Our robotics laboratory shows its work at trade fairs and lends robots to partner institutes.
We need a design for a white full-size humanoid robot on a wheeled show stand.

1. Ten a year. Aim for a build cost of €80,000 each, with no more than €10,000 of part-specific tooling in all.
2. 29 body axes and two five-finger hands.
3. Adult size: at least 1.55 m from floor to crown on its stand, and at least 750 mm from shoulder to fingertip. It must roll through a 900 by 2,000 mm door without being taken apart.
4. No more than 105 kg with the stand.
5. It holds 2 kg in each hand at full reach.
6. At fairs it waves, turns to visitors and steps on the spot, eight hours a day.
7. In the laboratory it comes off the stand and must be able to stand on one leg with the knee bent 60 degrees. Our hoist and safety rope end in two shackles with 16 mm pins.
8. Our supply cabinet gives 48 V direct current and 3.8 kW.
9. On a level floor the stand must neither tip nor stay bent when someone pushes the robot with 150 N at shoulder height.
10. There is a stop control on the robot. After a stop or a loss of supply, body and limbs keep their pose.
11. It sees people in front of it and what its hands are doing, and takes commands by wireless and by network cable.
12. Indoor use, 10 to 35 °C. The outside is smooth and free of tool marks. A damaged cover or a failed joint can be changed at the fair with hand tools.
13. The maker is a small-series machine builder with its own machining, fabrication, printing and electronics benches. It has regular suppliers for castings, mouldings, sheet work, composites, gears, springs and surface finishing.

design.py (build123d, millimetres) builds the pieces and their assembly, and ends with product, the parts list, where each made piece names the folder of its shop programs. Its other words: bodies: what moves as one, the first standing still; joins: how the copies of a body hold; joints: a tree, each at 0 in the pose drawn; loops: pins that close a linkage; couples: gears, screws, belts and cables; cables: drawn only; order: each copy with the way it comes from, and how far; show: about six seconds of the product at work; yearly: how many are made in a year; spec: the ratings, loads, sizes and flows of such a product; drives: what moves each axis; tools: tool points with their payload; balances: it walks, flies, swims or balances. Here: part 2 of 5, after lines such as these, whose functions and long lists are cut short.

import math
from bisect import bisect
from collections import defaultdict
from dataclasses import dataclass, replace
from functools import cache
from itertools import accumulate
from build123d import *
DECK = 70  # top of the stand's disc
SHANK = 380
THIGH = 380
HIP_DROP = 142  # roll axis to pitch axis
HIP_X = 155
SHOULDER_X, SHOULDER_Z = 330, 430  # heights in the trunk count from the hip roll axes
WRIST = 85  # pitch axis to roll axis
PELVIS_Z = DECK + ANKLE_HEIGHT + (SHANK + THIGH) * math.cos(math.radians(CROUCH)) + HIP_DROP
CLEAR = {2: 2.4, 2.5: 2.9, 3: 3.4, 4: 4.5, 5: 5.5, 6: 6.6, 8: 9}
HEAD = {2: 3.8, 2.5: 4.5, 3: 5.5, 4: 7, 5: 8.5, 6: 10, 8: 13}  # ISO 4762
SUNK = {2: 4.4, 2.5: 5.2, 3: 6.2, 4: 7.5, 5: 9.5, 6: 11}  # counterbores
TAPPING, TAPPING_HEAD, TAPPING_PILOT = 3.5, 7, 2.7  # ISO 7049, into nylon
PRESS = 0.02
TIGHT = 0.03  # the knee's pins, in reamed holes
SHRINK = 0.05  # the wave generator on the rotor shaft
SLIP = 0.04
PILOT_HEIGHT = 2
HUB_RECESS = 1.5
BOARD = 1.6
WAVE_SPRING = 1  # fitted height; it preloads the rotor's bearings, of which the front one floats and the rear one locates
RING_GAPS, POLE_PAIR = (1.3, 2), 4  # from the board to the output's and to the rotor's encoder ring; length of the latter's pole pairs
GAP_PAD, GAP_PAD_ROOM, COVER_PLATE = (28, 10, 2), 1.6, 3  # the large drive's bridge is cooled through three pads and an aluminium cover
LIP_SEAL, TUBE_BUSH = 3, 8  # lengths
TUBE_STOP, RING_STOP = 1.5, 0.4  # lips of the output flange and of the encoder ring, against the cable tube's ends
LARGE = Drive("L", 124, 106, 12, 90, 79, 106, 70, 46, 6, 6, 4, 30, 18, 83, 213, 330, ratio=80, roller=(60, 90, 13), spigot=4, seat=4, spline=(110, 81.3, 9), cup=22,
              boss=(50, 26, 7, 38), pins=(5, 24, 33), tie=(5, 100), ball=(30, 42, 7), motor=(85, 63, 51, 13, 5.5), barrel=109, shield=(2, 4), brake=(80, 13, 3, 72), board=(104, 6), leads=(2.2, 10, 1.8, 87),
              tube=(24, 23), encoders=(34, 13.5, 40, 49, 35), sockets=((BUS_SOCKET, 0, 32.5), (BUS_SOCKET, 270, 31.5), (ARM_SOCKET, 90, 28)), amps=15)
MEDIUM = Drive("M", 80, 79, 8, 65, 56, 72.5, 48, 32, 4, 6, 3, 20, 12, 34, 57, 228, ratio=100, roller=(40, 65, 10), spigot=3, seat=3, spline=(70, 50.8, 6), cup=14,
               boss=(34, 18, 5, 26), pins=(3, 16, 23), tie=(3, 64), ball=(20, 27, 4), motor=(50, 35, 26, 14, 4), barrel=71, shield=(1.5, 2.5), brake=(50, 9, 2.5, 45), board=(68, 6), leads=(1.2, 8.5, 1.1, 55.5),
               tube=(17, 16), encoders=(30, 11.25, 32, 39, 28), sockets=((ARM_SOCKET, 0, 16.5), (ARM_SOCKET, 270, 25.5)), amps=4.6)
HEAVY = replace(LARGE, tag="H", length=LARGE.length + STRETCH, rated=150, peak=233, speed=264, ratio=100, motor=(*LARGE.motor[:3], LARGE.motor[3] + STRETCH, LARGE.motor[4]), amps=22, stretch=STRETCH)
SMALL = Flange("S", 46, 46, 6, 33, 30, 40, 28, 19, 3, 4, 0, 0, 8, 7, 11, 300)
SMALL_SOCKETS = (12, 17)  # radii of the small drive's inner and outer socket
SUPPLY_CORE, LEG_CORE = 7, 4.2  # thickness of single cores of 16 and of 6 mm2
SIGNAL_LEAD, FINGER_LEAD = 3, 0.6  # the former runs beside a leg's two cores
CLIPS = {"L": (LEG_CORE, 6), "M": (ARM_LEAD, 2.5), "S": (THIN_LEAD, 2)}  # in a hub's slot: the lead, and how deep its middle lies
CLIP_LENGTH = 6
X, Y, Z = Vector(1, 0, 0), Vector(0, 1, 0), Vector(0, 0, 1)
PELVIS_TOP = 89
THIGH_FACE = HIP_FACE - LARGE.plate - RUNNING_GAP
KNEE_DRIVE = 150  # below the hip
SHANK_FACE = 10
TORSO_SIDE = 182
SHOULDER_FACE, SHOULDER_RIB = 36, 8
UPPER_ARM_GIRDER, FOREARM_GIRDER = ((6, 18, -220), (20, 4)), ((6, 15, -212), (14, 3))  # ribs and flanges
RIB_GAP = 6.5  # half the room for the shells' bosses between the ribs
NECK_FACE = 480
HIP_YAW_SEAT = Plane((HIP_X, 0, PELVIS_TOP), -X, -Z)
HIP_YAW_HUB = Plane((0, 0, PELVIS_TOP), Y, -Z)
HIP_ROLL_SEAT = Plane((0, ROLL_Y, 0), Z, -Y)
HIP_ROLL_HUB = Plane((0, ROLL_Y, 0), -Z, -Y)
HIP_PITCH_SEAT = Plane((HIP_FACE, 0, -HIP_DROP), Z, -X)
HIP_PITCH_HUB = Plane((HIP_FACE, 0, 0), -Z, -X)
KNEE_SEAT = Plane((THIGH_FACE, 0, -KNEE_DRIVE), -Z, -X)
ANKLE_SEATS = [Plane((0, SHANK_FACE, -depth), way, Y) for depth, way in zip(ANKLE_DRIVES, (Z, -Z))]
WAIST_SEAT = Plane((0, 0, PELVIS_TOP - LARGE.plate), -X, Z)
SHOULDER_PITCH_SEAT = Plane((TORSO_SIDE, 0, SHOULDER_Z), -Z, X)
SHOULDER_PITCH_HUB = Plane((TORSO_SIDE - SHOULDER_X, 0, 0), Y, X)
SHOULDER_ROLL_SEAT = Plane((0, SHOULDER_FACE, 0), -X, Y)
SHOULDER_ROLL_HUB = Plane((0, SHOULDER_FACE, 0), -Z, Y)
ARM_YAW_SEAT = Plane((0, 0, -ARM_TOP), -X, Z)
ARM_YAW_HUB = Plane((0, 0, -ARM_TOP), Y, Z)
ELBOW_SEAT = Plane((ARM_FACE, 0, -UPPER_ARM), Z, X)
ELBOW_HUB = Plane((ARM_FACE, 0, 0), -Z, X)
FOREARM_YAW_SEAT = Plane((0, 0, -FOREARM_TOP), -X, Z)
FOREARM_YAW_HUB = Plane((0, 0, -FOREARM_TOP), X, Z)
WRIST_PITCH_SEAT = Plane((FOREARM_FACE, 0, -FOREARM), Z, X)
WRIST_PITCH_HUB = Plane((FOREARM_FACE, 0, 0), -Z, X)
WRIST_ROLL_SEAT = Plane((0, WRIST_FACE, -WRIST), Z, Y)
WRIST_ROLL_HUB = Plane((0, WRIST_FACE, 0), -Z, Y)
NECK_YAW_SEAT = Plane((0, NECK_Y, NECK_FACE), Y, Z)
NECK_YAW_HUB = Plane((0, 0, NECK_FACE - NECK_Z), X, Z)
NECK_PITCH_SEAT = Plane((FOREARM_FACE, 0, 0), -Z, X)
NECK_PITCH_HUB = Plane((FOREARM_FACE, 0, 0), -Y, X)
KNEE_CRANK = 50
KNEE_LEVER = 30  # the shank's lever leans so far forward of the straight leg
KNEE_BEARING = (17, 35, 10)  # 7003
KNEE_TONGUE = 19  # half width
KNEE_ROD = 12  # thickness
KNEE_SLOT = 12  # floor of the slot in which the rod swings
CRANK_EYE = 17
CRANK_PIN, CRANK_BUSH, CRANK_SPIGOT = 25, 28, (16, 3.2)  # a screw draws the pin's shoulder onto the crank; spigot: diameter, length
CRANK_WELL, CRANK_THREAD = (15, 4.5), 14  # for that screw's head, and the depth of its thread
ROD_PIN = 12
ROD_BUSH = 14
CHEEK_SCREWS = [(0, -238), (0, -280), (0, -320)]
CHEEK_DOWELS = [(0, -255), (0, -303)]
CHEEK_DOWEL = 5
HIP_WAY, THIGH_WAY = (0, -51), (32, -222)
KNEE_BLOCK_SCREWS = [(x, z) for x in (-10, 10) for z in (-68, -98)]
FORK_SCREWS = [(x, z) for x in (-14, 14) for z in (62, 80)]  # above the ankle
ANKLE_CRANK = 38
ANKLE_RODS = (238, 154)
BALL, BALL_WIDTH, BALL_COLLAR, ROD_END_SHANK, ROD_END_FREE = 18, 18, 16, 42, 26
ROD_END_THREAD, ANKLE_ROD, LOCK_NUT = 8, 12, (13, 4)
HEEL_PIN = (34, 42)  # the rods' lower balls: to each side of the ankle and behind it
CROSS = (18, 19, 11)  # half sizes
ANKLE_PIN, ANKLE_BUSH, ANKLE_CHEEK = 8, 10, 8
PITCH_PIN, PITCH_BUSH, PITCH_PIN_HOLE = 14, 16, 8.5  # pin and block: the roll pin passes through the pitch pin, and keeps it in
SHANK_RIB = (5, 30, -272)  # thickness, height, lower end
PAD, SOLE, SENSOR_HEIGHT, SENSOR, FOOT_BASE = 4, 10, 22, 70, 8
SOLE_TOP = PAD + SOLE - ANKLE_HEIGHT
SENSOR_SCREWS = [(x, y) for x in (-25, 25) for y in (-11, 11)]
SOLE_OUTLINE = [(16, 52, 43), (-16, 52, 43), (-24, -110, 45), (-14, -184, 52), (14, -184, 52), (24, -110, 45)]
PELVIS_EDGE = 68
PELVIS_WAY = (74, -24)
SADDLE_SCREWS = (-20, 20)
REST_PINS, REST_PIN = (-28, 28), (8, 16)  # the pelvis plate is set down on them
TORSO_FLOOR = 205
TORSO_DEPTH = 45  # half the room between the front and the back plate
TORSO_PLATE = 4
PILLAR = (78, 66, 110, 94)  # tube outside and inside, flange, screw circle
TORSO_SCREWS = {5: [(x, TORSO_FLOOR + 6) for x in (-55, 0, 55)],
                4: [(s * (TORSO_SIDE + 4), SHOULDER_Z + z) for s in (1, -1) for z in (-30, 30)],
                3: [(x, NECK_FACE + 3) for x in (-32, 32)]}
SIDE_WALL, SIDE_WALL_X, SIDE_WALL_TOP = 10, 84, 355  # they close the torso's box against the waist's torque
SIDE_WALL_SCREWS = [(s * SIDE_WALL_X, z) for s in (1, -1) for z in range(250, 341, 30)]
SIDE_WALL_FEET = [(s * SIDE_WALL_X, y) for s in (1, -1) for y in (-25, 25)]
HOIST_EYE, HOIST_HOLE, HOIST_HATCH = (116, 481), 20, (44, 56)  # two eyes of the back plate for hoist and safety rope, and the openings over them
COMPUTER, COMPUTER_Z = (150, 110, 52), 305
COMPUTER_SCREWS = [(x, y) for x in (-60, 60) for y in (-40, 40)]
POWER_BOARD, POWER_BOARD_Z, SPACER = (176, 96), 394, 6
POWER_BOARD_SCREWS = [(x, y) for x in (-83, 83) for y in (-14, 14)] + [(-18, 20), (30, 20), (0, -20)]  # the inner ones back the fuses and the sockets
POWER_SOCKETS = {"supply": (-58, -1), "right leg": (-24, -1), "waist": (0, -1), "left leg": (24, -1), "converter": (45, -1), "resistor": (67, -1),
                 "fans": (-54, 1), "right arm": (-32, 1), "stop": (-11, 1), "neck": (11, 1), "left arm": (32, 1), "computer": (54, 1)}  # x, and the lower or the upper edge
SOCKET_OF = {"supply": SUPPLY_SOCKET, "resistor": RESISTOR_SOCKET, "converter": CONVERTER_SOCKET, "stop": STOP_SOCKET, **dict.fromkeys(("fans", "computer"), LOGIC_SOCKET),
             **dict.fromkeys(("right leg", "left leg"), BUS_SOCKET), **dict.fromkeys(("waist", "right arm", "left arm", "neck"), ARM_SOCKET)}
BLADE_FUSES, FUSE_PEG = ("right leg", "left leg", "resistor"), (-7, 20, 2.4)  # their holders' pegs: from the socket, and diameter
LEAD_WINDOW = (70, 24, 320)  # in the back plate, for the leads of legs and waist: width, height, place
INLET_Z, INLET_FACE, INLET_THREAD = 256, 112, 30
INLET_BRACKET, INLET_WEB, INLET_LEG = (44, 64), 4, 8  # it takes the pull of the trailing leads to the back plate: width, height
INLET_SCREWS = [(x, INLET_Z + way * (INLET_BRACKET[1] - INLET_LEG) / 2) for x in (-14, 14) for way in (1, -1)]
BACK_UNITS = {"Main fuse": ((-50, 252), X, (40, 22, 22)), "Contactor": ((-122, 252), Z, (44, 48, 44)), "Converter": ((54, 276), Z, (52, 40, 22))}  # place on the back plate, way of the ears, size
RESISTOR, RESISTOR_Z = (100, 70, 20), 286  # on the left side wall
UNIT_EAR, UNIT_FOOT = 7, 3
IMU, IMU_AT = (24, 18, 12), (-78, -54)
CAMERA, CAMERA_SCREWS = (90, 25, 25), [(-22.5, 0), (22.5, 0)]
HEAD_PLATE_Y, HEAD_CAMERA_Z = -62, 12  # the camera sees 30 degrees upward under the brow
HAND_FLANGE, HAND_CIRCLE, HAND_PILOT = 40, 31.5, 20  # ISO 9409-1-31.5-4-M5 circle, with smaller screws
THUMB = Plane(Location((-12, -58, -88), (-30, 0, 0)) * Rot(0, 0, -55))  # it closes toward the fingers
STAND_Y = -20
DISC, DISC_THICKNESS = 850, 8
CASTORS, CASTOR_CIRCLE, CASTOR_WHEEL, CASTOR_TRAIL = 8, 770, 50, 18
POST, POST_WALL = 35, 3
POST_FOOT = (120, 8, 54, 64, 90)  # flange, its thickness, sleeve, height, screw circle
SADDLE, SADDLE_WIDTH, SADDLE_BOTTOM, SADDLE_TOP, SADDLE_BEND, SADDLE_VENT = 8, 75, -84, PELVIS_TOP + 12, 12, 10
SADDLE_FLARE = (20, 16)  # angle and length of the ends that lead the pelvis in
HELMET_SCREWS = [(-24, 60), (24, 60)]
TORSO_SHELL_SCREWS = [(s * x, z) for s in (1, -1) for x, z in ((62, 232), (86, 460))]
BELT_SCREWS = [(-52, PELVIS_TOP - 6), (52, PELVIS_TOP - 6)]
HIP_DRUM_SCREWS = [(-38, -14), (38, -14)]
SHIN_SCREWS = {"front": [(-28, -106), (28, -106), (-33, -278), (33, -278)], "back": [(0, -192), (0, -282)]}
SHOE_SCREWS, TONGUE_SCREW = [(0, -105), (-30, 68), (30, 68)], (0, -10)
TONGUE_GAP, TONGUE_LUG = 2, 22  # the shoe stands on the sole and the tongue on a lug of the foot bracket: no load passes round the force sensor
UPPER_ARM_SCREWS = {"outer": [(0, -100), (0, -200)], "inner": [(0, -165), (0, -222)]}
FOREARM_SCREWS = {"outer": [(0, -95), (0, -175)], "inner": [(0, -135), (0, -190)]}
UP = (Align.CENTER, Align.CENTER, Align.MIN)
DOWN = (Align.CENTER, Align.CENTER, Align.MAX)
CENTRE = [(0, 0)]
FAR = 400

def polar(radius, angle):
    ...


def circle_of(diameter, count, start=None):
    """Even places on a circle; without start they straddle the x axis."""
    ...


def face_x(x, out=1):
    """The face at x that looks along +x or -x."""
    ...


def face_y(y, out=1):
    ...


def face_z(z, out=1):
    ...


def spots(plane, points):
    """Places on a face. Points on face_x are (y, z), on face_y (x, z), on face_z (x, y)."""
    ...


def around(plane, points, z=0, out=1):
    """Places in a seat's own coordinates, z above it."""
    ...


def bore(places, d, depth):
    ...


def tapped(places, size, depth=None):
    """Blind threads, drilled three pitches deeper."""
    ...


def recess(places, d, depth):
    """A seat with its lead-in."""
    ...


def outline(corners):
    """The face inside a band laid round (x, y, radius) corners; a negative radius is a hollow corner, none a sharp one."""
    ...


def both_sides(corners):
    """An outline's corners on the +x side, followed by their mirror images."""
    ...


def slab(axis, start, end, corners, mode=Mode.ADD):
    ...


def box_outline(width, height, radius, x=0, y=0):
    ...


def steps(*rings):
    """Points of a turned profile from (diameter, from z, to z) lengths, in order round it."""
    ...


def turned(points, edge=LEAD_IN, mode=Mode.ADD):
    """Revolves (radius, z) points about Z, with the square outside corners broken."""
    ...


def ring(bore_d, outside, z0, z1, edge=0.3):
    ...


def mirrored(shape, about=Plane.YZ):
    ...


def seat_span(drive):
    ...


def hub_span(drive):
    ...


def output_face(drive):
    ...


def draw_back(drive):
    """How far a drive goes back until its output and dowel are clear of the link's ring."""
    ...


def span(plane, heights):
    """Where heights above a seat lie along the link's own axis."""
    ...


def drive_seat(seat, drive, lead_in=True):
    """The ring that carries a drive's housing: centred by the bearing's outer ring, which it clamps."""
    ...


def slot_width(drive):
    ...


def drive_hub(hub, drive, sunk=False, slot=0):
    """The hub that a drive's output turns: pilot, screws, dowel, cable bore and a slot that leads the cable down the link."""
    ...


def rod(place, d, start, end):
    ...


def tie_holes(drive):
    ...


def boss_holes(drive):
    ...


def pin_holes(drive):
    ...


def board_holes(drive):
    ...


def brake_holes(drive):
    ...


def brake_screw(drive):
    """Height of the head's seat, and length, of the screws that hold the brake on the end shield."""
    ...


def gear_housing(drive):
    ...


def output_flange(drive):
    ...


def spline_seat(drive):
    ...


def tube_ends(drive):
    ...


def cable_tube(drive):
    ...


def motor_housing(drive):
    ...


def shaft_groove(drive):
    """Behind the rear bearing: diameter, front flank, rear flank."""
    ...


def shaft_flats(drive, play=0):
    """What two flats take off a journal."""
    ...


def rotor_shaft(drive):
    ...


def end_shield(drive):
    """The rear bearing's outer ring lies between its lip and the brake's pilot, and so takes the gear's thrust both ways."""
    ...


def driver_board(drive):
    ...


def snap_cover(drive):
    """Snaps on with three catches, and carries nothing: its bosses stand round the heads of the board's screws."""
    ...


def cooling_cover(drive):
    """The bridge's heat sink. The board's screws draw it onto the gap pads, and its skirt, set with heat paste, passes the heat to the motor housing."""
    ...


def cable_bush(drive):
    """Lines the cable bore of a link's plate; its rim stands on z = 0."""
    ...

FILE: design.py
def lead_clip(drive):
    """Glued in a hub's slot, it holds the lead, so that the joint twists the length in the hollow shaft and doesn't pull on the next plug. A leg's cores lie side by side in it."""
    (d, depth), back = CLIPS[drive.tag], hub_span(drive)[1]
    beside = (LEG_CORE + SIGNAL_LEAD) / 2 * (drive is LARGE)
    with BuildPart() as part:
        slab("X", -CLIP_LENGTH / 2, CLIP_LENGTH / 2, box_outline(slot_width(drive) - 0.1, drive.plate - 0.5, 0, 0, back - drive.plate / 2 + 0.25))
        bore(spots(face_x(CLIP_LENGTH / 2), [(y, back - depth) for y in {-beside, 0, beside}]), d, CLIP_LENGTH)
        slab("Z", back - depth, back, box_outline(CLIP_LENGTH, 2 * beside + 0.7 * d, 0), Mode.SUBTRACT)
    return part.part


# ================================================================ joint drives: bought parts
def hub_bore(drive):
    """Of the wave generator, which is bored H6, warmed and pressed on while the rotor shaft stands on its other end."""
    return round(drive.ball[0] + 0.01 - SHRINK, 2)


def roller_outer(drive):
    bore_d, outside, _ = drive.roller
    return ring((bore_d + outside) / 2 + 0.5, outside, drive.levels["roller"], PILOT_HEIGHT, 0.6)


def roller_inner(drive):
    bore_d, outside, _ = drive.roller
    return ring(bore_d, (bore_d + outside) / 2 + 0.3, drive.levels["roller"], PILOT_HEIGHT, 0.6)


def circular_spline(drive):
    z, (outside, pitch, width) = drive.levels, drive.spline
    with BuildPart() as part:
        turned(steps((outside, z["spline back"], z["spline"]), (pitch + 0.1, z["spline"], z["spline back"])))
        bore(around(Plane.XY, tie_holes(drive), z["spline"]), CLEAR[drive.tie[0]], width)
    return part.part


def flexspline(drive):
    z, (boss, bore_d, thick, _), r = drive.levels, drive.boss, drive.spline[1] / 2 - 0.05
    top, end, wall = z["cup"], z["spline back"], 0.6
    with BuildPart() as part:
        turned([(bore_d / 2, top), (boss / 2, top), (boss / 2, top - 1), (r - 1.5, top - 1), (r, top - 2.5), (r, end), (r - wall, end), (r - wall, top - 2.8),
                (r - 1.8, top - 1 - wall), (boss / 2, top - 1 - wall), (boss / 2, top - thick), (bore_d / 2, top - thick)], 0)
        bore(around(Plane.XY, boss_holes(drive), top), drive.screw, thick)
        bore(around(Plane.XY, pin_holes(drive), top), drive.pins[0] + 0.01, thick)
    return part.part


def wave_generator(drive):
    z, outside, bore_d = drive.levels, drive.spline[1] - 1.4, hub_bore(drive)
    top, end = z["spline"] - 0.5, z["spline back"]
    with BuildPart() as part:
        turned(steps((outside, top, end), (bore_d + 2.4, end, z["front ball"] - WAVE_SPRING), (bore_d, z["front ball"] - WAVE_SPRING, top)), 0.3)
        turned(steps((0.9 * outside, top, top - 2), (0.76 * outside, top - 2, top)), 0, Mode.SUBTRACT)  # ball track of the thin bearing
    return part.part


def stator(drive):
    z, (outside, bore_d, _, _, overhang) = drive.levels, drive.motor
    with BuildPart() as part:
        turned(steps((outside, z["stack"], z["stack back"]), (bore_d, z["stack back"], z["stack"])), 0)
        for start, way in ((z["stack"], 1), (z["stack back"], -1)):
            with BuildSketch(Plane.XY.offset(start)):
                Circle(outside / 2 - 2)
                Circle(bore_d / 2 + 1.3, mode=Mode.SUBTRACT)
                with PolarLocations((outside + bore_d) / 4, 12):
                    Rectangle(outside / 3, 1, mode=Mode.SUBTRACT)  # between the coils
            extrude(amount=way * overhang)
    return part.part


def rotor(drive):
    return ring(drive.motor[2], drive.motor[1] - 1.2, drive.levels["stack back"] - 2, drive.levels["stack"] + 2)


def ball_ring(sizes, outer):
    bore_d, outside, width = sizes
    middle = (bore_d + outside) / 2
    return ring(middle + 0.1, outside, 0, width) if outer else ring(bore_d, middle - 0.1, 0, width)


def brake_body(drive):
    """Pressure plate, armature and coil, with tapped posts for the board, and a pilot for the end shield that bears on the rear bearing's outer ring."""
    z, (outside, _, size, circle), bore_d = drive.levels, drive.brake, drive.ball[0] + 3
    with BuildPart() as part:
        turned(steps((drive.ball[1] - SLIP, z["brake"] + 1, z["brake"]), (outside, z["brake"], z["brake back"]), (bore_d, z["brake back"], z["brake"] - 3.4),
                     (circle - 6, z["brake"] - 3.4, z["brake"] - 1.2), (bore_d, z["brake"] - 1.2, z["brake"]), (drive.ball[1] - 2.4, z["brake"], z["brake"] + 1)), 0)
        for place in board_posts(drive):
            add(rod(place, 2 * size, -drive.board[1], 0))
        bore(board_posts(drive), size, drive.board[1])
        bore(around(Plane.XY, brake_holes(drive), z["brake"]), CLEAR[size], drive.brake[1])
        bore(around(Plane.XY, brake_holes(drive), brake_screw(drive)[0]), SUNK[size], brake_screw(drive)[0] - z["brake back"])
    return part.part


def board_posts(drive):
    return around(Plane.XY, board_holes(drive), drive.levels["board"], -1)


def shaft_ring(drive):
    """It springs into the shaft's groove, and holds the rear bearing's inner ring against its shoulder."""
    d, front, back = shaft_groove(drive)
    with BuildPart() as part:
        turned(steps((drive.ball[0] + 2.4, back + 0.05, front), (d, front, back + 0.05)), 0)
        slab("Z", back, front, box_outline(d / 2, d / 6, 0, d / 2), Mode.SUBTRACT)
    return part.part


def brake_disc(drive):
    """Its hub slips onto the shaft's two flats, and floats between the retaining ring and the rotor's encoder ring."""
    z, bore_d = drive.levels, drive.ball[0]
    front, top, end = shaft_groove(drive)[2], z["brake"] - 1.3, z["brake back"] - 0.35
    with BuildPart() as part:
        turned(steps((bore_d + 2.4, front, top), (drive.brake[3] - 7, top, top - 2), (bore_d + 2.4, top - 2, end), (bore_d, end, front)), 0)
        add([flat.intersect(rod(Plane.XY, bore_d + 1, end, front)).solid() for flat in shaft_flats(drive, SLIP / 2)])
    return part.part


def rotor_magnet(drive):
    """A steel cup with a track of fine poles on its rim, whose field has died away 2 mm from it."""
    z, (_, _, inside, outside, _) = drive.levels, drive.encoders
    top, end = z["brake back"] - 0.4, z["board"] + RING_GAPS[1]
    with BuildPart() as part:
        turned(steps((outside, top, end), (inside, end, z["brake back"] - 2), (drive.ball[0], z["brake back"] - 2, top)), 0)
    return part.part


def output_magnet(drive):
    """A master track of 32 pole pairs and a nonius track of 31, on a steel back: together they give the joint's angle at power-up, without the rotor's."""
    top, lip = drive.levels["brake back"] - 2.4, tube_ends(drive)[0]
    with BuildPart() as part:
        turned(steps((drive.encoders[0], top, lip - RING_STOP), (drive.way, lip - RING_STOP, lip), (drive.way + 2, lip, top)), 0)
    return part.part


def wave_spring(drive):
    return ring(sum(drive.ball[:2]) / 2 + 0.5, drive.ball[1] - 0.3, 0, WAVE_SPRING, 0)


def lip_seal(drive):
    """Turns with the rotor shaft, and keeps the reducer's grease from running along the cable tube."""
    outside, tube = drive.tube[0] / 2, drive.way / 2 + 1
    with BuildPart() as part:
        turned([(outside, 0), (outside, LIP_SEAL), (outside - 0.6, LIP_SEAL), (outside - 0.6, 1), (tube + 0.4, LIP_SEAL - 0.4), (tube - 0.1, LIP_SEAL - 0.6), (tube + 0.3, 0)], 0)
    return part.part


def tube_bush(drive):
    return ring(drive.way + 2.1, drive.tube[1] + PRESS, 0, TUBE_BUSH)


def housing_seal(drive):
    with BuildPart() as part:
        Torus(drive.spline[0] / 2 + 0.7, 0.75)
    return part.part


def board_socket(socket):
    with BuildPart() as part:
        Box(socket.depth, socket.width, socket.height, align=UP)
        slab("X", socket.depth / 2, socket.depth / 2 + socket.plug, box_outline(socket.width - 2, socket.height - 0.8, 1.5, 0, socket.height / 2))
        with Locations((socket.depth / 2, socket.rib, 1)):
            Box(socket.plug, 1, socket.height - 1, align=UP)
        with Locations((socket.depth / 2, socket.width / 2 - 0.8, 1.5)):
            Box(socket.plug, 1.6, socket.height - 3, align=UP)
    return part.part


def make_gap_pad():
    with BuildPart() as part:
        Box(*GAP_PAD, align=UP)
    return part.part


def make_small_drive_case():
    with BuildPart() as part:
        turned(steps((SMALL.pilot - SLIP / 2, PILOT_HEIGHT, 0), (SMALL.d, 0, -SMALL.length), (SMALL.way + 4, -SMALL.length, -SMALL.length + 4), (SMALL.way + 2.2, -SMALL.length + 4, PILOT_HEIGHT)))
        tapped(around(Plane.XY, circle_of(SMALL.mount_circle, SMALL.count)), SMALL.screw)
        tapped(around(Plane.XY, WRIST_CAP_SCREWS, -SMALL.length, -1), SMALL.screw)
        for start, end in ((0, SMALL_SOCKETS[0]), (SMALL_SOCKETS[1], SMALL.d)):
            slab("Z", -SMALL.length, -SMALL.length + 4, [(start, -4), (end, -4), (end, 4), (start, 4)], Mode.SUBTRACT)  # cable channels to the two sockets
    return part.part


def make_small_drive_output():
    top = output_face(SMALL)
    with BuildPart() as part:
        turned(steps((SMALL.output, top, PILOT_HEIGHT + 0.1), (SMALL.way + 2.1, PILOT_HEIGHT + 0.1, -SMALL.length + 5), (SMALL.way, -SMALL.length + 5, top)))
        bore(around(Plane.XY, circle_of(SMALL.output_circle, SMALL.count), top), SMALL.screw, top - PILOT_HEIGHT - 0.1)
    return part.part


def make_gear_housing_l():
    return gear_housing(LARGE)


def make_gear_housing_m():
    return gear_housing(MEDIUM)


def make_output_flange_l():
    return output_flange(LARGE)


def make_output_flange_m():
    return output_flange(MEDIUM)


def make_spline_seat_l():
    return spline_seat(LARGE)


def make_spline_seat_m():
    return spline_seat(MEDIUM)


def make_cable_tube_l():
    return cable_tube(LARGE)


def make_cable_tube_m():
    return cable_tube(MEDIUM)


def make_cable_tube_h():
    return cable_tube(HEAVY)


def make_motor_housing_l():
    return motor_housing(LARGE)


def make_motor_housing_m():
    return motor_housing(MEDIUM)


def make_motor_housing_h():
    return motor_housing(HEAVY)


def make_rotor_shaft_l():
    return rotor_shaft(LARGE)


def make_rotor_shaft_m():
    return rotor_shaft(MEDIUM)


def make_rotor_shaft_h():
    return rotor_shaft(HEAVY)


def make_end_shield_l():
    return end_shield(LARGE)


def make_end_shield_m():
    return end_shield(MEDIUM)


def make_driver_board_l():
    return driver_board(LARGE)


def make_driver_board_m():
    return driver_board(MEDIUM)


def make_drive_cover_l():
    return cooling_cover(LARGE)


def make_drive_cover_m():
    return snap_cover(MEDIUM)


def make_cable_bush_l():
    return cable_bush(LARGE)


def make_cable_bush_m():
    return cable_bush(MEDIUM)


def make_cable_bush_s():
    return cable_bush(SMALL)


def make_lead_clip_l():
    return lead_clip(LARGE)


def make_lead_clip_m():
    return lead_clip(MEDIUM)


def make_lead_clip_s():
    return lead_clip(SMALL)


# ================================================================ stand
def post_foot_holes():
    return circle_of(POST_FOOT[4], 4)


def make_stand_disc():
    with BuildPart() as part:
        Cylinder(DISC / 2, DISC_THICKNESS, align=DOWN)
        bore(spots(face_z(0), circle_of(CASTOR_CIRCLE, CASTORS, 0) + post_foot_holes()), 8, DISC_THICKNESS)
    return part.part


def make_post_foot():
    flange, thickness, sleeve, height, _ = POST_FOOT
    with BuildPart() as part:
        turned(steps((flange, 0, thickness), (sleeve, thickness, height), (POST + 0.4, height, thickness), (POST - 2 * POST_WALL, thickness, 0)), 1)
        bore(spots(face_z(thickness), post_foot_holes()), CLEAR[8], thickness)
    return part.part


POST_LENGTH = round(PELVIS_Z + SADDLE_BOTTOM - DECK - POST_FOOT[1], 1)


def make_post():
    return ring(POST - 2 * POST_WALL, POST, 0, POST_LENGTH, 0)


def saddle_tip(radius):
    """The end of the flare, on the face that is bent to this radius, as (y, z)."""
    (across, up), (along_z, along_y) = polar(radius, SADDLE_FLARE[0]), polar(SADDLE_FLARE[1], SADDLE_FLARE[0])
    return PELVIS_EDGE + SADDLE + SADDLE_BEND - across + along_y, SADDLE_TOP + up + along_z


def rest_pins(way):
    return spots(face_y(way * (PELVIS_EDGE + SADDLE), way), [(x, PELVIS_TOP - LARGE.plate - REST_PIN[0] / 2) for x in REST_PINS])


def make_saddle():
    out, outer = PELVIS_EDGE + SADDLE, SADDLE + SADDLE_BEND
    bend, flare = (PELVIS_EDGE - SADDLE_BEND, SADDLE_BOTTOM + outer), (out + SADDLE_BEND, SADDLE_TOP)
    with BuildPart() as part:
        slab("X", -SADDLE_WIDTH / 2, SADDLE_WIDTH / 2, both_sides([(*bend, outer), (*flare, -SADDLE_BEND), saddle_tip(SADDLE_BEND), saddle_tip(outer), (*flare, outer), (*bend, -SADDLE_BEND)]))
        for way in (1, -1):
            bore(spots(face_y(way * out, way), [(x, PELVIS_TOP - 6) for x in SADDLE_SCREWS]), CLEAR[6], SADDLE)
            bore(rest_pins(way), REST_PIN[0] - TIGHT, SADDLE)
        bore(spots(face_z(SADDLE_BOTTOM, -1), [(0, STAND_Y)]), SADDLE_VENT, SADDLE)  # vent of the welded post
    return part.part


# ================================================================ trunk frame
def ears(size):
    return [(way * (size[0] + UNIT_EAR) / 2, 0) for way in (1, -1)]


IMU_PLACE = Plane((*IMU_AT, PELVIS_TOP))
COMPUTER_PLACE = Plane((0, -TORSO_DEPTH, COMPUTER_Z), X, Y)
POWER_BOARD_PLACE = Plane((0, TORSO_DEPTH + TORSO_PLATE + SPACER, POWER_BOARD_Z), X, Y)
RESISTOR_PLACE = Plane((SIDE_WALL_X + SIDE_WALL / 2, 0, RESISTOR_Z), Z, X)
UNIT_PLACES = {name: Plane((x, TORSO_DEPTH + TORSO_PLATE, z), way, Y) for name, ((x, z), way, _) in BACK_UNITS.items()}
INLET = Plane((0, INLET_FACE, INLET_Z), X, Y)


def power_socket(name):
    """Its place on the power board, with the mouth toward the edge."""
    x, edge = POWER_SOCKETS[name]
    return Plane((x, POWER_BOARD_PLACE.origin.Y + BOARD, POWER_BOARD_Z + edge * (POWER_BOARD[1] - SOCKET_OF[name].depth - 2) / 2), Z * edge, Y)


def make_pelvis_plate():
    bottom = PELVIS_TOP - LARGE.plate
    with BuildPart() as part:
        slab("Z", bottom, PELVIS_TOP, both_sides([(100, -PELVIS_EDGE + 20, 20), (HIP_X, 0, LARGE.d / 2 + 2), (100, PELVIS_EDGE - 20, 20)]))
        drive_seat(WAIST_SEAT, LARGE)
        for s in (1, -1):
            drive_seat(HIP_YAW_SEAT.shift_origin((s * HIP_X, 0, PELVIS_TOP)), LARGE)
            bore(spots(face_z(PELVIS_TOP), [(s * PELVIS_WAY[0], PELVIS_WAY[1])]), LARGE.way + 1, LARGE.plate)  # cable way
            tapped(spots(face_y(s * PELVIS_EDGE, s), [(x, PELVIS_TOP - 6) for x in SADDLE_SCREWS]), 6, 12)
            tapped(spots(face_y(s * PELVIS_EDGE, s), BELT_SCREWS), 4)
        tapped(around(IMU_PLACE, ears(IMU)), 3)
    return part.part


def pillar_holes():
    return [polar(PILLAR[3] / 2, angle + half) for angle in (-35, 0, 35) for half in (0, 180)]


def make_waist_pillar():
    outside, inside, flange, _ = PILLAR
    bottom, floor = span(WAIST_SEAT, hub_span(LARGE))
    with BuildPart() as part:
        turned(steps((outside, bottom, TORSO_FLOOR - 12), (flange, TORSO_FLOOR - 12, TORSO_FLOOR), (outside - 6, TORSO_FLOOR, TORSO_FLOOR + 1.8), (inside, TORSO_FLOOR + 1.8, floor),
                     (0, floor, bottom + HUB_RECESS), (LARGE.output + SLIP, bottom + HUB_RECESS, bottom)))
        bore([face_z(floor)], LARGE.way + 1, LARGE.plate)
        bore(around(WAIST_SEAT, circle_of(LARGE.output_circle, LARGE.count), hub_span(LARGE)[1]), CLEAR[6], LARGE.plate)
        bore(around(WAIST_SEAT, [(-LARGE.dowel_radius, 0)], output_face(LARGE), -1), LARGE.dowel + 0.03, 6)
        bore(spots(face_z(TORSO_FLOOR), pillar_holes()), 6, 12)
    return part.part


GROMMET = 5
GROMMET_HOLES = [(LARGE.way - 1.6, CENTRE), (HEAD[6] + 1, circle_of(LARGE.output_circle, LARGE.count))]  # the leads, and the way to the hub's screws


def make_waist_grommet():
    """Guides and steadies the leads of legs and waist, which twist in the pillar."""
    with BuildPart() as part:
        Cylinder(PILLAR[1] / 2 - 0.05, GROMMET, align=UP)
        for d, points in GROMMET_HOLES:
            bore(spots(face_z(GROMMET), points), d, GROMMET)
    return part.part


def edge_threads(size, points=None):
    for way in (1, -1):
        tapped(spots(face_y(way * TORSO_DEPTH, way), points or TORSO_SCREWS[size]), size)


def make_torso_floor():
    top = TORSO_FLOOR + 12
    with BuildPart() as part:
        slab("Z", TORSO_FLOOR, top, box_outline(2 * SIDE_WALL_X + SIDE_WALL + 4, 2 * TORSO_DEPTH, 2))
        recess([face_z(TORSO_FLOOR, -1)], PILLAR[0] - 6 + SLIP, 2)
        bore([face_z(top)], 60, 12)
        bore(spots(face_z(top), pillar_holes()), CLEAR[6], 12)
        bore(spots(face_z(top), SIDE_WALL_FEET), CLEAR[5], 12)
        edge_threads(5)
    return part.part


def make_side_wall():
    bottom, inner = TORSO_FLOOR + 12, SIDE_WALL_X - SIDE_WALL / 2
    with BuildPart() as part:
        slab("X", inner, inner + SIDE_WALL, box_outline(2 * TORSO_DEPTH, SIDE_WALL_TOP - bottom, 0, 0, (SIDE_WALL_TOP + bottom) / 2))
        slab("X", inner, inner + SIDE_WALL, box_outline(44, 80, 12, 0, RESISTOR_Z), Mode.SUBTRACT)
        bore(around(RESISTOR_PLACE, ears(RESISTOR)), 3, SIDE_WALL)
        tapped(spots(face_z(bottom, -1), SIDE_WALL_FEET), 5)
        edge_threads(5, SIDE_WALL_SCREWS)
    return part.part


def make_shoulder_plate():
    with BuildPart() as part:
        slab("X", *span(SHOULDER_PITCH_SEAT, seat_span(MEDIUM)), box_outline(2 * TORSO_DEPTH, 84, 4, 0, SHOULDER_Z))
        drive_seat(SHOULDER_PITCH_SEAT, MEDIUM)
        edge_threads(4)
    return part.part


def make_neck_plate():
    with BuildPart() as part:
        slab("Z", *span(NECK_YAW_SEAT, seat_span(SMALL)), box_outline(80, 2 * TORSO_DEPTH, 4))
        drive_seat(NECK_YAW_SEAT, SMALL)
        edge_threads(3)
    return part.part


def torso_plate_holes(front):
    """Holes of the front or the back plate by diameter, as (x, z); those at a thread's size are tapped."""
    holes = defaultdict(list, {CLEAR[size]: list(points) for size, points in TORSO_SCREWS.items()})
    holes[CLEAR[5]] += SIDE_WALL_SCREWS
    if front:
        holes[TAPPING + 0.5 + 0.2] += TORSO_SHELL_SCREWS
        holes[CLEAR[4]] += [(x, COMPUTER_Z + z) for x, z in COMPUTER_SCREWS]
    else:
        holes[12] += TORSO_SHELL_SCREWS  # the driver's way to the chest's screws
        holes[HOIST_HOLE] += both_sides([HOIST_EYE])
        holes[4] += [(p.origin.X, p.origin.Z) for p in torso_posts(1)]
        holes[3] += [(x, POWER_BOARD_Z - y) for x, y in POWER_BOARD_SCREWS]
        holes[3] += [(p.origin.X, p.origin.Z) for name, place in UNIT_PLACES.items() for p in around(place, ears(BACK_UNITS[name][2]))]
        holes[CLEAR[5]] += INLET_SCREWS
    return holes


def torso_plate(front):
    with BuildPart() as part:
        with BuildSketch():
            add(outline(both_sides([(84, TORSO_FLOOR + 10, 10), (122, 330, -30), (TORSO_SIDE + 4, SHOULDER_Z - 31, 7), (TORSO_SIDE + 20, SHOULDER_Z, -20), (TORSO_SIDE + 4, SHOULDER_Z + 31, 7), (42, NECK_FACE - 1, 7.5)])))
            for s in (1, -1):
                add(outline([(s * 96, 375, 8), (s * 150, 405, 8), (s * 150, 428, 8), (s * 96, 436, 8)]), mode=Mode.SUBTRACT)
                if not front:
                    x, z = HOIST_EYE
                    add(outline([(s * (x - 40), z - 20), (s * (x + 40), z - 20), (s * x, z, HOIST_HOLE)]))
            if not front:  # lobe for the contactor
                (x, z), _, (height, width, _) = BACK_UNITS["Contactor"]
                add(outline([(-SIDE_WALL_X, z - height / 2 - 10), (x - width / 2 + 10, z - height / 2, 10), (x - width / 2 + 10, z + height / 2, 10), (-SIDE_WALL_X, z + height / 2 + 10)]))
            add(outline(box_outline(130, 38, 10, 0, 449) if front else box_outline(130, 34, 10, 0, 455)), mode=Mode.SUBTRACT)
            add(outline(box_outline(90, 60, 10, 0, 402) if front else box_outline(*LEAD_WINDOW[:2], 6, 0, LEAD_WINDOW[2])), mode=Mode.SUBTRACT)
            for d, points in torso_plate_holes(front).items():
                with Locations(*points):
                    Circle(d / 2, mode=Mode.SUBTRACT)
        extrude(amount=TORSO_PLATE)
    return part.part


def make_front_plate():
    return torso_plate(True)


def make_back_plate():
    return torso_plate(False)


def make_inlet_bracket():
    (width, height), plate = INLET_BRACKET, TORSO_DEPTH + TORSO_PLATE
    with BuildPart() as part:
        slab("Y", plate, INLET_FACE, box_outline(width, height, 3, 0, INLET_Z))
        slab("Y", plate, INLET_FACE - INLET_WEB, box_outline(width, height - 2 * INLET_LEG, 0, 0, INLET_Z), Mode.SUBTRACT)
        bore([INLET], INLET_THREAD + 0.4, INLET_WEB)
        tapped(spots(face_y(plate, -1), INLET_SCREWS), 5)
    return part.part


def make_power_board():
    with BuildPart() as part:
        with BuildSketch():
            RectangleRounded(*POWER_BOARD, 3)
            with Locations(*POWER_BOARD_SCREWS):
                Circle(1.6, mode=Mode.SUBTRACT)
            for name, (x, _) in POWER_SOCKETS.items():
                y = POWER_BOARD_Z - power_socket(name).origin.Z
                with Locations((x, y)), GridLocations(SOCKET_OF[name].pins, 0, 2, 1):
                    Circle(SOCKET_OF[name].hole / 2, mode=Mode.SUBTRACT)
                if name in BLADE_FUSES:
                    with Locations((x + FUSE_PEG[0], y - FUSE_PEG[1])):
                        Circle(FUSE_PEG[2] / 2, mode=Mode.SUBTRACT)
        extrude(amount=BOARD)
    return part.part


def make_neck_link():
    bottom, top = span(NECK_YAW_HUB, hub_span(SMALL))
    inner, outer = span(NECK_PITCH_SEAT, seat_span(SMALL))
    with BuildPart() as part:
        slab("Z", bottom, top, [(0, 0, 18), (inner, -16), (outer, -16), (outer, 16), (inner, 16)])
        slab("X", inner, outer, both_sides([(16, bottom), (26, -36, -10), (0, 0, 25)]))
        drive_hub(NECK_YAW_HUB, SMALL)
        drive_seat(NECK_PITCH_SEAT, SMALL)
        bore(neck_posts(), 3, SMALL.plate)
    return part.part


def make_head_frame():
    inner, outer = span(NECK_PITCH_HUB, hub_span(SMALL))
    front = HEAD_PLATE_Y - SMALL.plate
    with BuildPart() as part:
        slab("X", inner, outer, [(0, 0, 19), (HEAD_PLATE_Y, 46), (front, 46), (front, 4), (HEAD_PLATE_Y, 4)])
        slab("Y", front, HEAD_PLATE_Y, [(outer, 4), (outer, 46), (26, 62, 8), (-26, 62, 8), (-29, 12, 8)])
        drive_hub(NECK_PITCH_HUB, SMALL)
        bore(spots(face_y(front, -1), HELMET_SCREWS), CLEAR[4], SMALL.plate)
        bore(spots(face_y(front, -1), [(x, HEAD_CAMERA_Z) for x, _ in CAMERA_SCREWS]), CLEAR[3], SMALL.plate)
    return part.part


# ================================================================ leg frame
def make_hip_yoke():
    bottom, top = span(HIP_YAW_HUB, hub_span(LARGE))
    front, back = span(HIP_ROLL_SEAT, seat_span(LARGE))
    with BuildPart() as part:
        slab("Z", bottom, top, both_sides([(0, 0, 40), (50, front), (50, back)]))
        slab("Y", front, back, both_sides([(0, 0, LARGE.d / 2), (50, bottom), (50, top)]))
        drive_hub(HIP_YAW_HUB, LARGE, slot=back)
        drive_seat(HIP_ROLL_SEAT, LARGE)
    return part.part


@cache
def make_hip_link_left():
    front, back = span(HIP_ROLL_HUB, hub_span(LARGE))
    inner, outer = span(HIP_PITCH_SEAT, seat_span(LARGE))
    with BuildPart() as part:
        slab("Y", front, back, [(0, 0, 40), (inner, -40), (outer, -40), (outer, 28), (inner, 28)])
        slab("X", inner, outer, [(back, 28), (-26, 16, 12), (-70, -74, -24), (0, -HIP_DROP, LARGE.d / 2), (back + 30, -80, -30)])
        drive_hub(HIP_ROLL_HUB, LARGE)
        drive_seat(HIP_PITCH_SEAT, LARGE)
        bore(spots(face_x(outer), [HIP_WAY]), LARGE.way + 1, LARGE.plate)  # cable way
        bore(hip_barrel_posts(), 4, LARGE.plate)
    return part.part


def make_hip_link_right():
    return mirrored(make_hip_link_left())


def knee_bearing_seat(out):
    place = spots(face_x(out * THIGH_FACE, out), [(0, -THIGH)])
    recess(place, KNEE_BEARING[1], KNEE_BEARING[2])
    bore(place, KNEE_BEARING[1] - 5, LARGE.plate)


def make_thigh_plate():
    outer = face_x(THIGH_FACE)
    with BuildPart() as part:
        slab("X", THIGH_FACE - LARGE.plate, THIGH_FACE, [(0, 0, 48), (0, -KNEE_DRIVE, LARGE.d / 2), (0, -THIGH, 27), (0, -KNEE_DRIVE, LARGE.d / 2)])
        drive_hub(HIP_PITCH_HUB, LARGE)
        drive_seat(KNEE_SEAT, LARGE)
        knee_bearing_seat(1)
        bore(spots(outer, both_sides([THIGH_WAY])), LARGE.way + 1, LARGE.plate)  # cable way
        bore(spots(outer, CHEEK_SCREWS), CLEAR[6], LARGE.plate)
        bore(spots(outer, CHEEK_DOWELS), CHEEK_DOWEL + 0.03, LARGE.plate)
        bore(thigh_posts(1) + spots(outer, HIP_DRUM_SCREWS), 4, LARGE.plate)
    return part.part


def make_thigh_cheek():
    face = THIGH_FACE - LARGE.plate
    with BuildPart() as part:
        slab("X", -THIGH_FACE, -face, [(0, -240, 20), (0, -THIGH, 27)])
        slab("X", -face, face, [(*CHEEK_SCREWS[0], 11), (*CHEEK_SCREWS[-1], 11)])
        knee_bearing_seat(-1)
        tapped(spots(face_x(face), CHEEK_SCREWS), 6)
        bore(spots(face_x(face), CHEEK_DOWELS), CHEEK_DOWEL - PRESS, 10)
        tapped(thigh_posts(-1), 4)
    return part.part


def make_knee_crank():
    front, back = hub_span(LARGE)
    with BuildPart() as part:
        slab("Z", front, back, [(0, 0, 39), (KNEE_CRANK, 0, CRANK_EYE)])
        drive_hub(Plane.XY, LARGE, sunk=True)
        recess(spots(face_z(back), [(KNEE_CRANK, 0)]), CRANK_SPIGOT[0], CRANK_SPIGOT[1] + 0.3)
        bore(spots(face_z(back), [(KNEE_CRANK, 0)]), CLEAR[8], LARGE.plate)
        bore(spots(face_z(front, -1), [(KNEE_CRANK, 0)]), *CRANK_WELL)
    return part.part


def make_knee_rod():
    length = THIGH - KNEE_DRIVE
    with BuildPart() as part:
        slab("Z", -KNEE_ROD / 2, KNEE_ROD / 2, [(0, 0, 20), (34, -27.5, -20), (length - 24, -27.5, -20), (length, 0, 12), (length - 24, 27.5, -20), (34, 27.5, -20)])
        recess([face_z(KNEE_ROD / 2)], CRANK_BUSH - PRESS, KNEE_ROD)
        bore(spots(face_z(KNEE_ROD / 2), [(length, 0)]), ROD_BUSH - PRESS, KNEE_ROD)
        bore(spots(face_z(KNEE_ROD / 2), [(length / 2 + 24 * k, 0) for k in range(-3, 4)]), 6.6, KNEE_ROD)  # lightening
    return part.part


def make_crank_pin():
    head, shoulder = -KNEE_ROD / 2 - 0.5, THIGH_FACE - hub_span(LARGE)[1]
    end = shoulder + CRANK_SPIGOT[1]
    with BuildPart() as part:
        turned([(0, head - 5), *steps((CRANK_PIN + 6, head - 5, head), (CRANK_PIN, head, shoulder), (CRANK_SPIGOT[0] + TIGHT, shoulder, end)), (0, end)])
        tapped([face_z(end)], 8, CRANK_THREAD)
    return part.part


def make_knee_pin():
    with BuildPart() as part:
        turned([(0, THIGH_FACE + 3), *steps((KNEE_BEARING[0] + 6, THIGH_FACE + 3, THIGH_FACE), (KNEE_BEARING[0], THIGH_FACE, 0.3 - THIGH_FACE)), (0, 0.3 - THIGH_FACE)])
        tapped([face_z(0.3 - THIGH_FACE, -1)], 8)
    return part.part


KNEE_LUG = (-polar(KNEE_CRANK, KNEE_LEVER)[1], polar(KNEE_CRANK, KNEE_LEVER)[0])

def make_knee_block():
    outer = face_x(KNEE_TONGUE)
    with BuildPart() as part:
        slab("X", -KNEE_TONGUE, KNEE_TONGUE, [(0, 0, 16), (*KNEE_LUG, 12), (-24, -10, 12), (-10, -100, 8), (SHANK_FACE, -108), (SHANK_FACE + 10, -25, -10)])
        slab("Z", KNEE_SLOT, 60, box_outline(KNEE_ROD + 2, 100, 0), Mode.SUBTRACT)
        bore([outer], KNEE_BEARING[0] - TIGHT, 2 * KNEE_TONGUE)
        bore(spots(outer, [KNEE_LUG]), ROD_PIN - TIGHT, 2 * KNEE_TONGUE)
        bore(spots(outer, [(-11, -36)]), 22, 2 * KNEE_TONGUE)  # lightening
        tapped(spots(face_y(SHANK_FACE), KNEE_BLOCK_SCREWS), 6)
    return part.part


def make_shank_frame():
    """Two ribs run from beside the knee block, where they are solid, past both ankle drives."""
    (thickness, height, bottom), back, rib, beside = SHANK_RIB, SHANK_FACE + MEDIUM.plate, MEDIUM.d / 2 + 1, KNEE_TONGUE + 0.5
    edge = rib + thickness
    with BuildPart() as part:
        slab("Y", SHANK_FACE, back, both_sides([(beside + 3, -64, 6), (edge - 6, -94, 6), (edge - 6, -286, 6), (20, 58 - SHANK, 6)]))
        for s in (1, -1):
            corners = [(beside + 3, -70, 3), (edge - 6, -94, 6), (edge, bottom), (rib, bottom), (rib - 8.5, -107, -8.5), (beside + 2, -96.5, 2)]
            slab("Y", SHANK_FACE - height, SHANK_FACE, [(s * x, *rest) for x, *rest in corners])
        for seat in ANKLE_SEATS:
            drive_seat(seat, MEDIUM)
        bore(spots(face_y(back), KNEE_BLOCK_SCREWS + [(x, z - SHANK) for x, z in FORK_SCREWS]), CLEAR[6], MEDIUM.plate)
        bore(spots(face_y(back), SHIN_SCREWS["front"] + SHIN_SCREWS["back"]), 4, MEDIUM.plate)
    return part.part


def make_ankle_crank():
    front, back = hub_span(MEDIUM)
    with BuildPart() as part:
        slab("Z", front, back, [(0, 0, 27), (ANKLE_CRANK, 0, BALL_COLLAR / 2 + 1.5)])
        drive_hub(Plane.XY, MEDIUM)
        bore(spots(face_z(back), [(ANKLE_CRANK, 0)]), ROD_END_THREAD, MEDIUM.plate)
    return part.part


def ankle_rod(length):
    """The bar between two rod ends that are length apart."""
    start = ROD_END_FREE
    with BuildPart() as part:
        turned([(0, start), *steps((ANKLE_ROD, start, length - start)), (0, length - start)], 0)
        tapped([face_z(start, -1), face_z(length - start)], ROD_END_THREAD)
    return part.part


def make_long_ankle_rod():
    return ankle_rod(ANKLE_RODS[0])


def make_short_ankle_rod():
    return ankle_rod(ANKLE_RODS[1])


def make_ankle_fork():
    inner = CROSS[0] + 1
    with BuildPart() as part:
        slab("X", -inner - ANKLE_CHEEK, inner + ANKLE_CHEEK, [(0, 0, 13), (SHANK_FACE, 50), (SHANK_FACE, 88), (-13, 88)])
        slab("Y", -20, 20, box_outline(2 * inner, 80, 6), Mode.SUBTRACT)
        for s in (1, -1):
            bore([face_x(s * (inner + ANKLE_CHEEK), s)], PITCH_BUSH - PRESS, ANKLE_CHEEK)
        tapped(spots(face_y(SHANK_FACE), FORK_SCREWS), 6)
    return part.part


def make_ankle_cross():
    x, y, z = CROSS
    with BuildPart() as part:
        slab("Z", -z, z, box_outline(2 * x, 2 * y, 5))
        bore([face_y(y)], ANKLE_BUSH - PRESS, 2 * y)
        bore([face_x(x)], PITCH_PIN - TIGHT, 2 * x)
    return part.part


def make_pitch_pin():
    half = CROSS[0] + 1 + ANKLE_CHEEK
    with BuildPart() as part:
        turned([(0, -half), *steps((PITCH_PIN, -half, half)), (0, half)])
        bore([face_y(PITCH_PIN / 2)], PITCH_PIN_HOLE, PITCH_PIN)
    return part.part


def tongue_post():
    return spots(face_y(-CROSS[1] - 1 - ANKLE_CHEEK, -1), [TONGUE_SCREW])


def make_foot_bracket():
    bottom, gap, heel = SOLE_TOP + SENSOR_HEIGHT, CROSS[1] + 1, HEEL_PIN[0] - BALL_WIDTH / 2
    with BuildPart() as part:
        slab("Z", bottom, bottom + FOOT_BASE, [(0, 0, SENSOR / 2), (heel - 3, HEEL_PIN[1] + 5, 4), (3 - heel, HEEL_PIN[1] + 5, 4)])
        slab("Z", bottom, CROSS[2], box_outline(TONGUE_LUG, ANKLE_CHEEK, 2, 0, -gap - ANKLE_CHEEK / 2))
        slab("Z", bottom, CROSS[2] - 3, both_sides([(8, gap + 2, 2), (heel - 2, HEEL_PIN[1] - 6, 2), (heel - 2, HEEL_PIN[1] + 6, 2)]))
        bore(spots(face_z(bottom + FOOT_BASE), SENSOR_SCREWS), CLEAR[5], FOOT_BASE)
        bore([face_y(-gap - ANKLE_CHEEK, -1)], ANKLE_PIN - PRESS, FAR / 4)
        bore([face_y(HEEL_PIN[1] + 8)], ANKLE_PIN + 1, 16)  # the pin's way in
        bore(tongue_post(), 4, ANKLE_CHEEK)
        for s in (1, -1):
            tapped(spots(face_x(s * heel, s), [(HEEL_PIN[1], 0)]), ROD_END_THREAD, 14)
    return part.part


def sole(thickness, holes):
    with BuildPart() as part:
        with BuildSketch():
            add(outline(SOLE_OUTLINE))
            for d, points in holes.items():
                with Locations(*points):
                    Circle(d / 2, mode=Mode.SUBTRACT)
        extrude(amount=thickness)
    return part.part


SOLE_HOLES = {CLEAR[5]: SENSOR_SCREWS, 4: SHOE_SCREWS, 36: [(x, y) for x in (-30, 30) for y in (-135, -185)]}  # lightened only under the toes: it is a cantilever from the sensor
PAD_HOLES = {12: SENSOR_SCREWS, 7: SHOE_SCREWS}


def make_sole_plate():
    return sole(SOLE, SOLE_HOLES)


def make_sole_pad():
    return sole(PAD, PAD_HOLES)


# ================================================================ arm frame
def make_shoulder_yoke():
    inner, outer = span(SHOULDER_PITCH_HUB, hub_span(MEDIUM))
    front, back = span(SHOULDER_ROLL_SEAT, seat_span(MEDIUM))
    with BuildPart() as part:
        slab("X", inner, outer, [(0, 0, 28), (front - SHOULDER_RIB, -22), (back, -22), (back, 22), (front - SHOULDER_RIB, 22)])
        slab("Y", front, back, [(inner, -22), (-41.5, -32, -10), (0, 0, MEDIUM.d / 2 + 1), (-41.5, 32, -10), (inner, 22)])
        slab("Y", front - SHOULDER_RIB, front, [(inner, -22), (-50, -22), (-50, 22), (inner, 22)])
        drive_hub(SHOULDER_PITCH_HUB, MEDIUM)
        drive_seat(SHOULDER_ROLL_SEAT, MEDIUM)
        tapped(shoulder_cap_posts(1) + shoulder_cap_posts(-1), 3)
    return part.part


def make_arm_yoke():
    inner, outer = span(SHOULDER_ROLL_HUB, hub_span(MEDIUM))
    bottom, top = span(ARM_YAW_HUB, hub_span(MEDIUM))
    with BuildPart() as part:
        slab("Y", inner, outer, both_sides([(0, 0, 28), (24, top), (24, bottom)]))
        slab("Z", bottom, top, both_sides([(19, -29, 5), (18, 0, 10), (24, inner), (24, outer)]))
        drive_hub(SHOULDER_ROLL_HUB, MEDIUM, sunk=True, slot=-bottom)
        drive_hub(ARM_YAW_HUB, MEDIUM, slot=outer)
        bore(cuff_posts(1), 3, MEDIUM.plate)
        tapped(cuff_posts(-1), 3)
    return part.part


def limb_bracket(axial, across, drive, half_width, posts, ribs, flanges):
    """A ring for the drive that turns the limb about its length, and a girder down to the ring of the next joint.

    ribs, on its outer side: height, outer edge, lower end. flanges, on its inner side between the two drives: height, thickness."""
    bottom, top = span(axial, seat_span(drive))
    inner, outer = span(across, seat_span(drive))
    radius, z = drive.d / 2 + 1, across.origin.Z
    with BuildPart() as part:
        slab("Z", bottom, top, [(0, 0, radius), (inner, -half_width), (outer, -half_width), (outer, half_width), (inner, half_width)])
        slab("X", inner, outer, both_sides([(half_width, top), (half_width + 10, z + radius + 4, -10), (0, z, radius)]))
        for s in (1, -1):
            slab("X", outer, outer + ribs[0], [(s * y, h) for y, h in ((RIB_GAP, top), (ribs[1], top), (ribs[1], ribs[2]), (RIB_GAP, ribs[2]))])
            start, end = bottom - drive.length - draw_back(drive) - 1, z + radius + 5
            slab("X", inner - flanges[0], inner, box_outline(flanges[1], start - end, 0, s * (half_width - flanges[1] / 2), (start + end) / 2))
        drive_seat(axial, drive, lead_in=False)
        drive_seat(across, drive)
        bore(spots(face_x(outer), posts["outer"] + posts["inner"]), 3, drive.plate)
    return part.part


def make_upper_arm():
    return limb_bracket(ARM_YAW_SEAT, ELBOW_SEAT, MEDIUM, 22, UPPER_ARM_SCREWS, *UPPER_ARM_GIRDER)


def make_forearm():
    return limb_bracket(FOREARM_YAW_SEAT, WRIST_PITCH_SEAT, SMALL, 15, FOREARM_SCREWS, *FOREARM_GIRDER)


def make_elbow_link():
    inner, outer = span(ELBOW_HUB, hub_span(MEDIUM))
    bottom, top = span(FOREARM_YAW_HUB, hub_span(SMALL))
    with BuildPart() as part:
        slab("X", inner, outer, both_sides([(0, 0, 28), (18, top), (18, bottom)]))
        slab("Z", bottom, top, [(0, 0, 18), (outer, -18), (outer, 18)])
        drive_hub(ELBOW_HUB, MEDIUM, sunk=True, slot=-bottom)
        drive_hub(FOREARM_YAW_HUB, SMALL, slot=outer)
        bore(elbow_cap_posts(), 3, MEDIUM.plate)
    return part.part


@cache
def make_wrist_link_left():
    inner, outer = span(WRIST_PITCH_HUB, hub_span(SMALL))
    front, back = span(WRIST_ROLL_SEAT, seat_span(SMALL))
    with BuildPart() as part:
        slab("X", inner, outer, [(0, 0, 18), (2, -WRIST - 2, 4), (back, -WRIST - 6), (back, -WRIST + 24)])
        slab("Y", front, back, [(0, -WRIST, 24), (inner, -WRIST - 6), (outer, -WRIST - 6), (outer, -WRIST + 24)])
        drive_hub(WRIST_PITCH_HUB, SMALL, sunk=True)
        drive_seat(WRIST_ROLL_SEAT, SMALL)
    return part.part


def make_wrist_link_right():
    return mirrored(make_wrist_link_left())


def hand_holes():
    return circle_of(HAND_CIRCLE, 4)


def make_hand_bracket():
    inner, outer = span(WRIST_ROLL_HUB, hub_span(SMALL))
    top = SMALL.plate - HAND_FLANGE
    with BuildPart() as part:
        slab("Y", inner, outer, both_sides([(0, 0, 18), (18, top), (18, -HAND_FLANGE)]))
        slab("Z", -HAND_FLANGE, top, both_sides([(9, -9, 9), (18, outer)]))
        drive_hub(WRIST_ROLL_HUB, SMALL, sunk=True, slot=-top - 3)
        bore([face_z(top)], HAND_PILOT, SMALL.plate)
        bore(spots(face_z(top), hand_holes()), CLEAR[4], SMALL.plate)
    return part.part


# ================================================================ hand
GEARBOX = (-10, 6, -6, 18)  # a finger motor's gearbox: from and to across the finger, from and to along it
HAND_DRIVER, HAND_DRIVER_Z = (4, 44, 22), -86
FINGER_MOTOR = (-3, 42)  # its axis, and its rear end
THUMB_WAY = [THUMB.from_local_coords((FINGER_MOTOR[0], 0, FINGER_MOTOR[1] + 6)), Vector(2, -1, -64)]


def finger_screw_place(finger):
    return Plane(finger.from_local_coords((GEARBOX[1] + 3, 0, 13)), finger.z_dir, finger.x_dir)
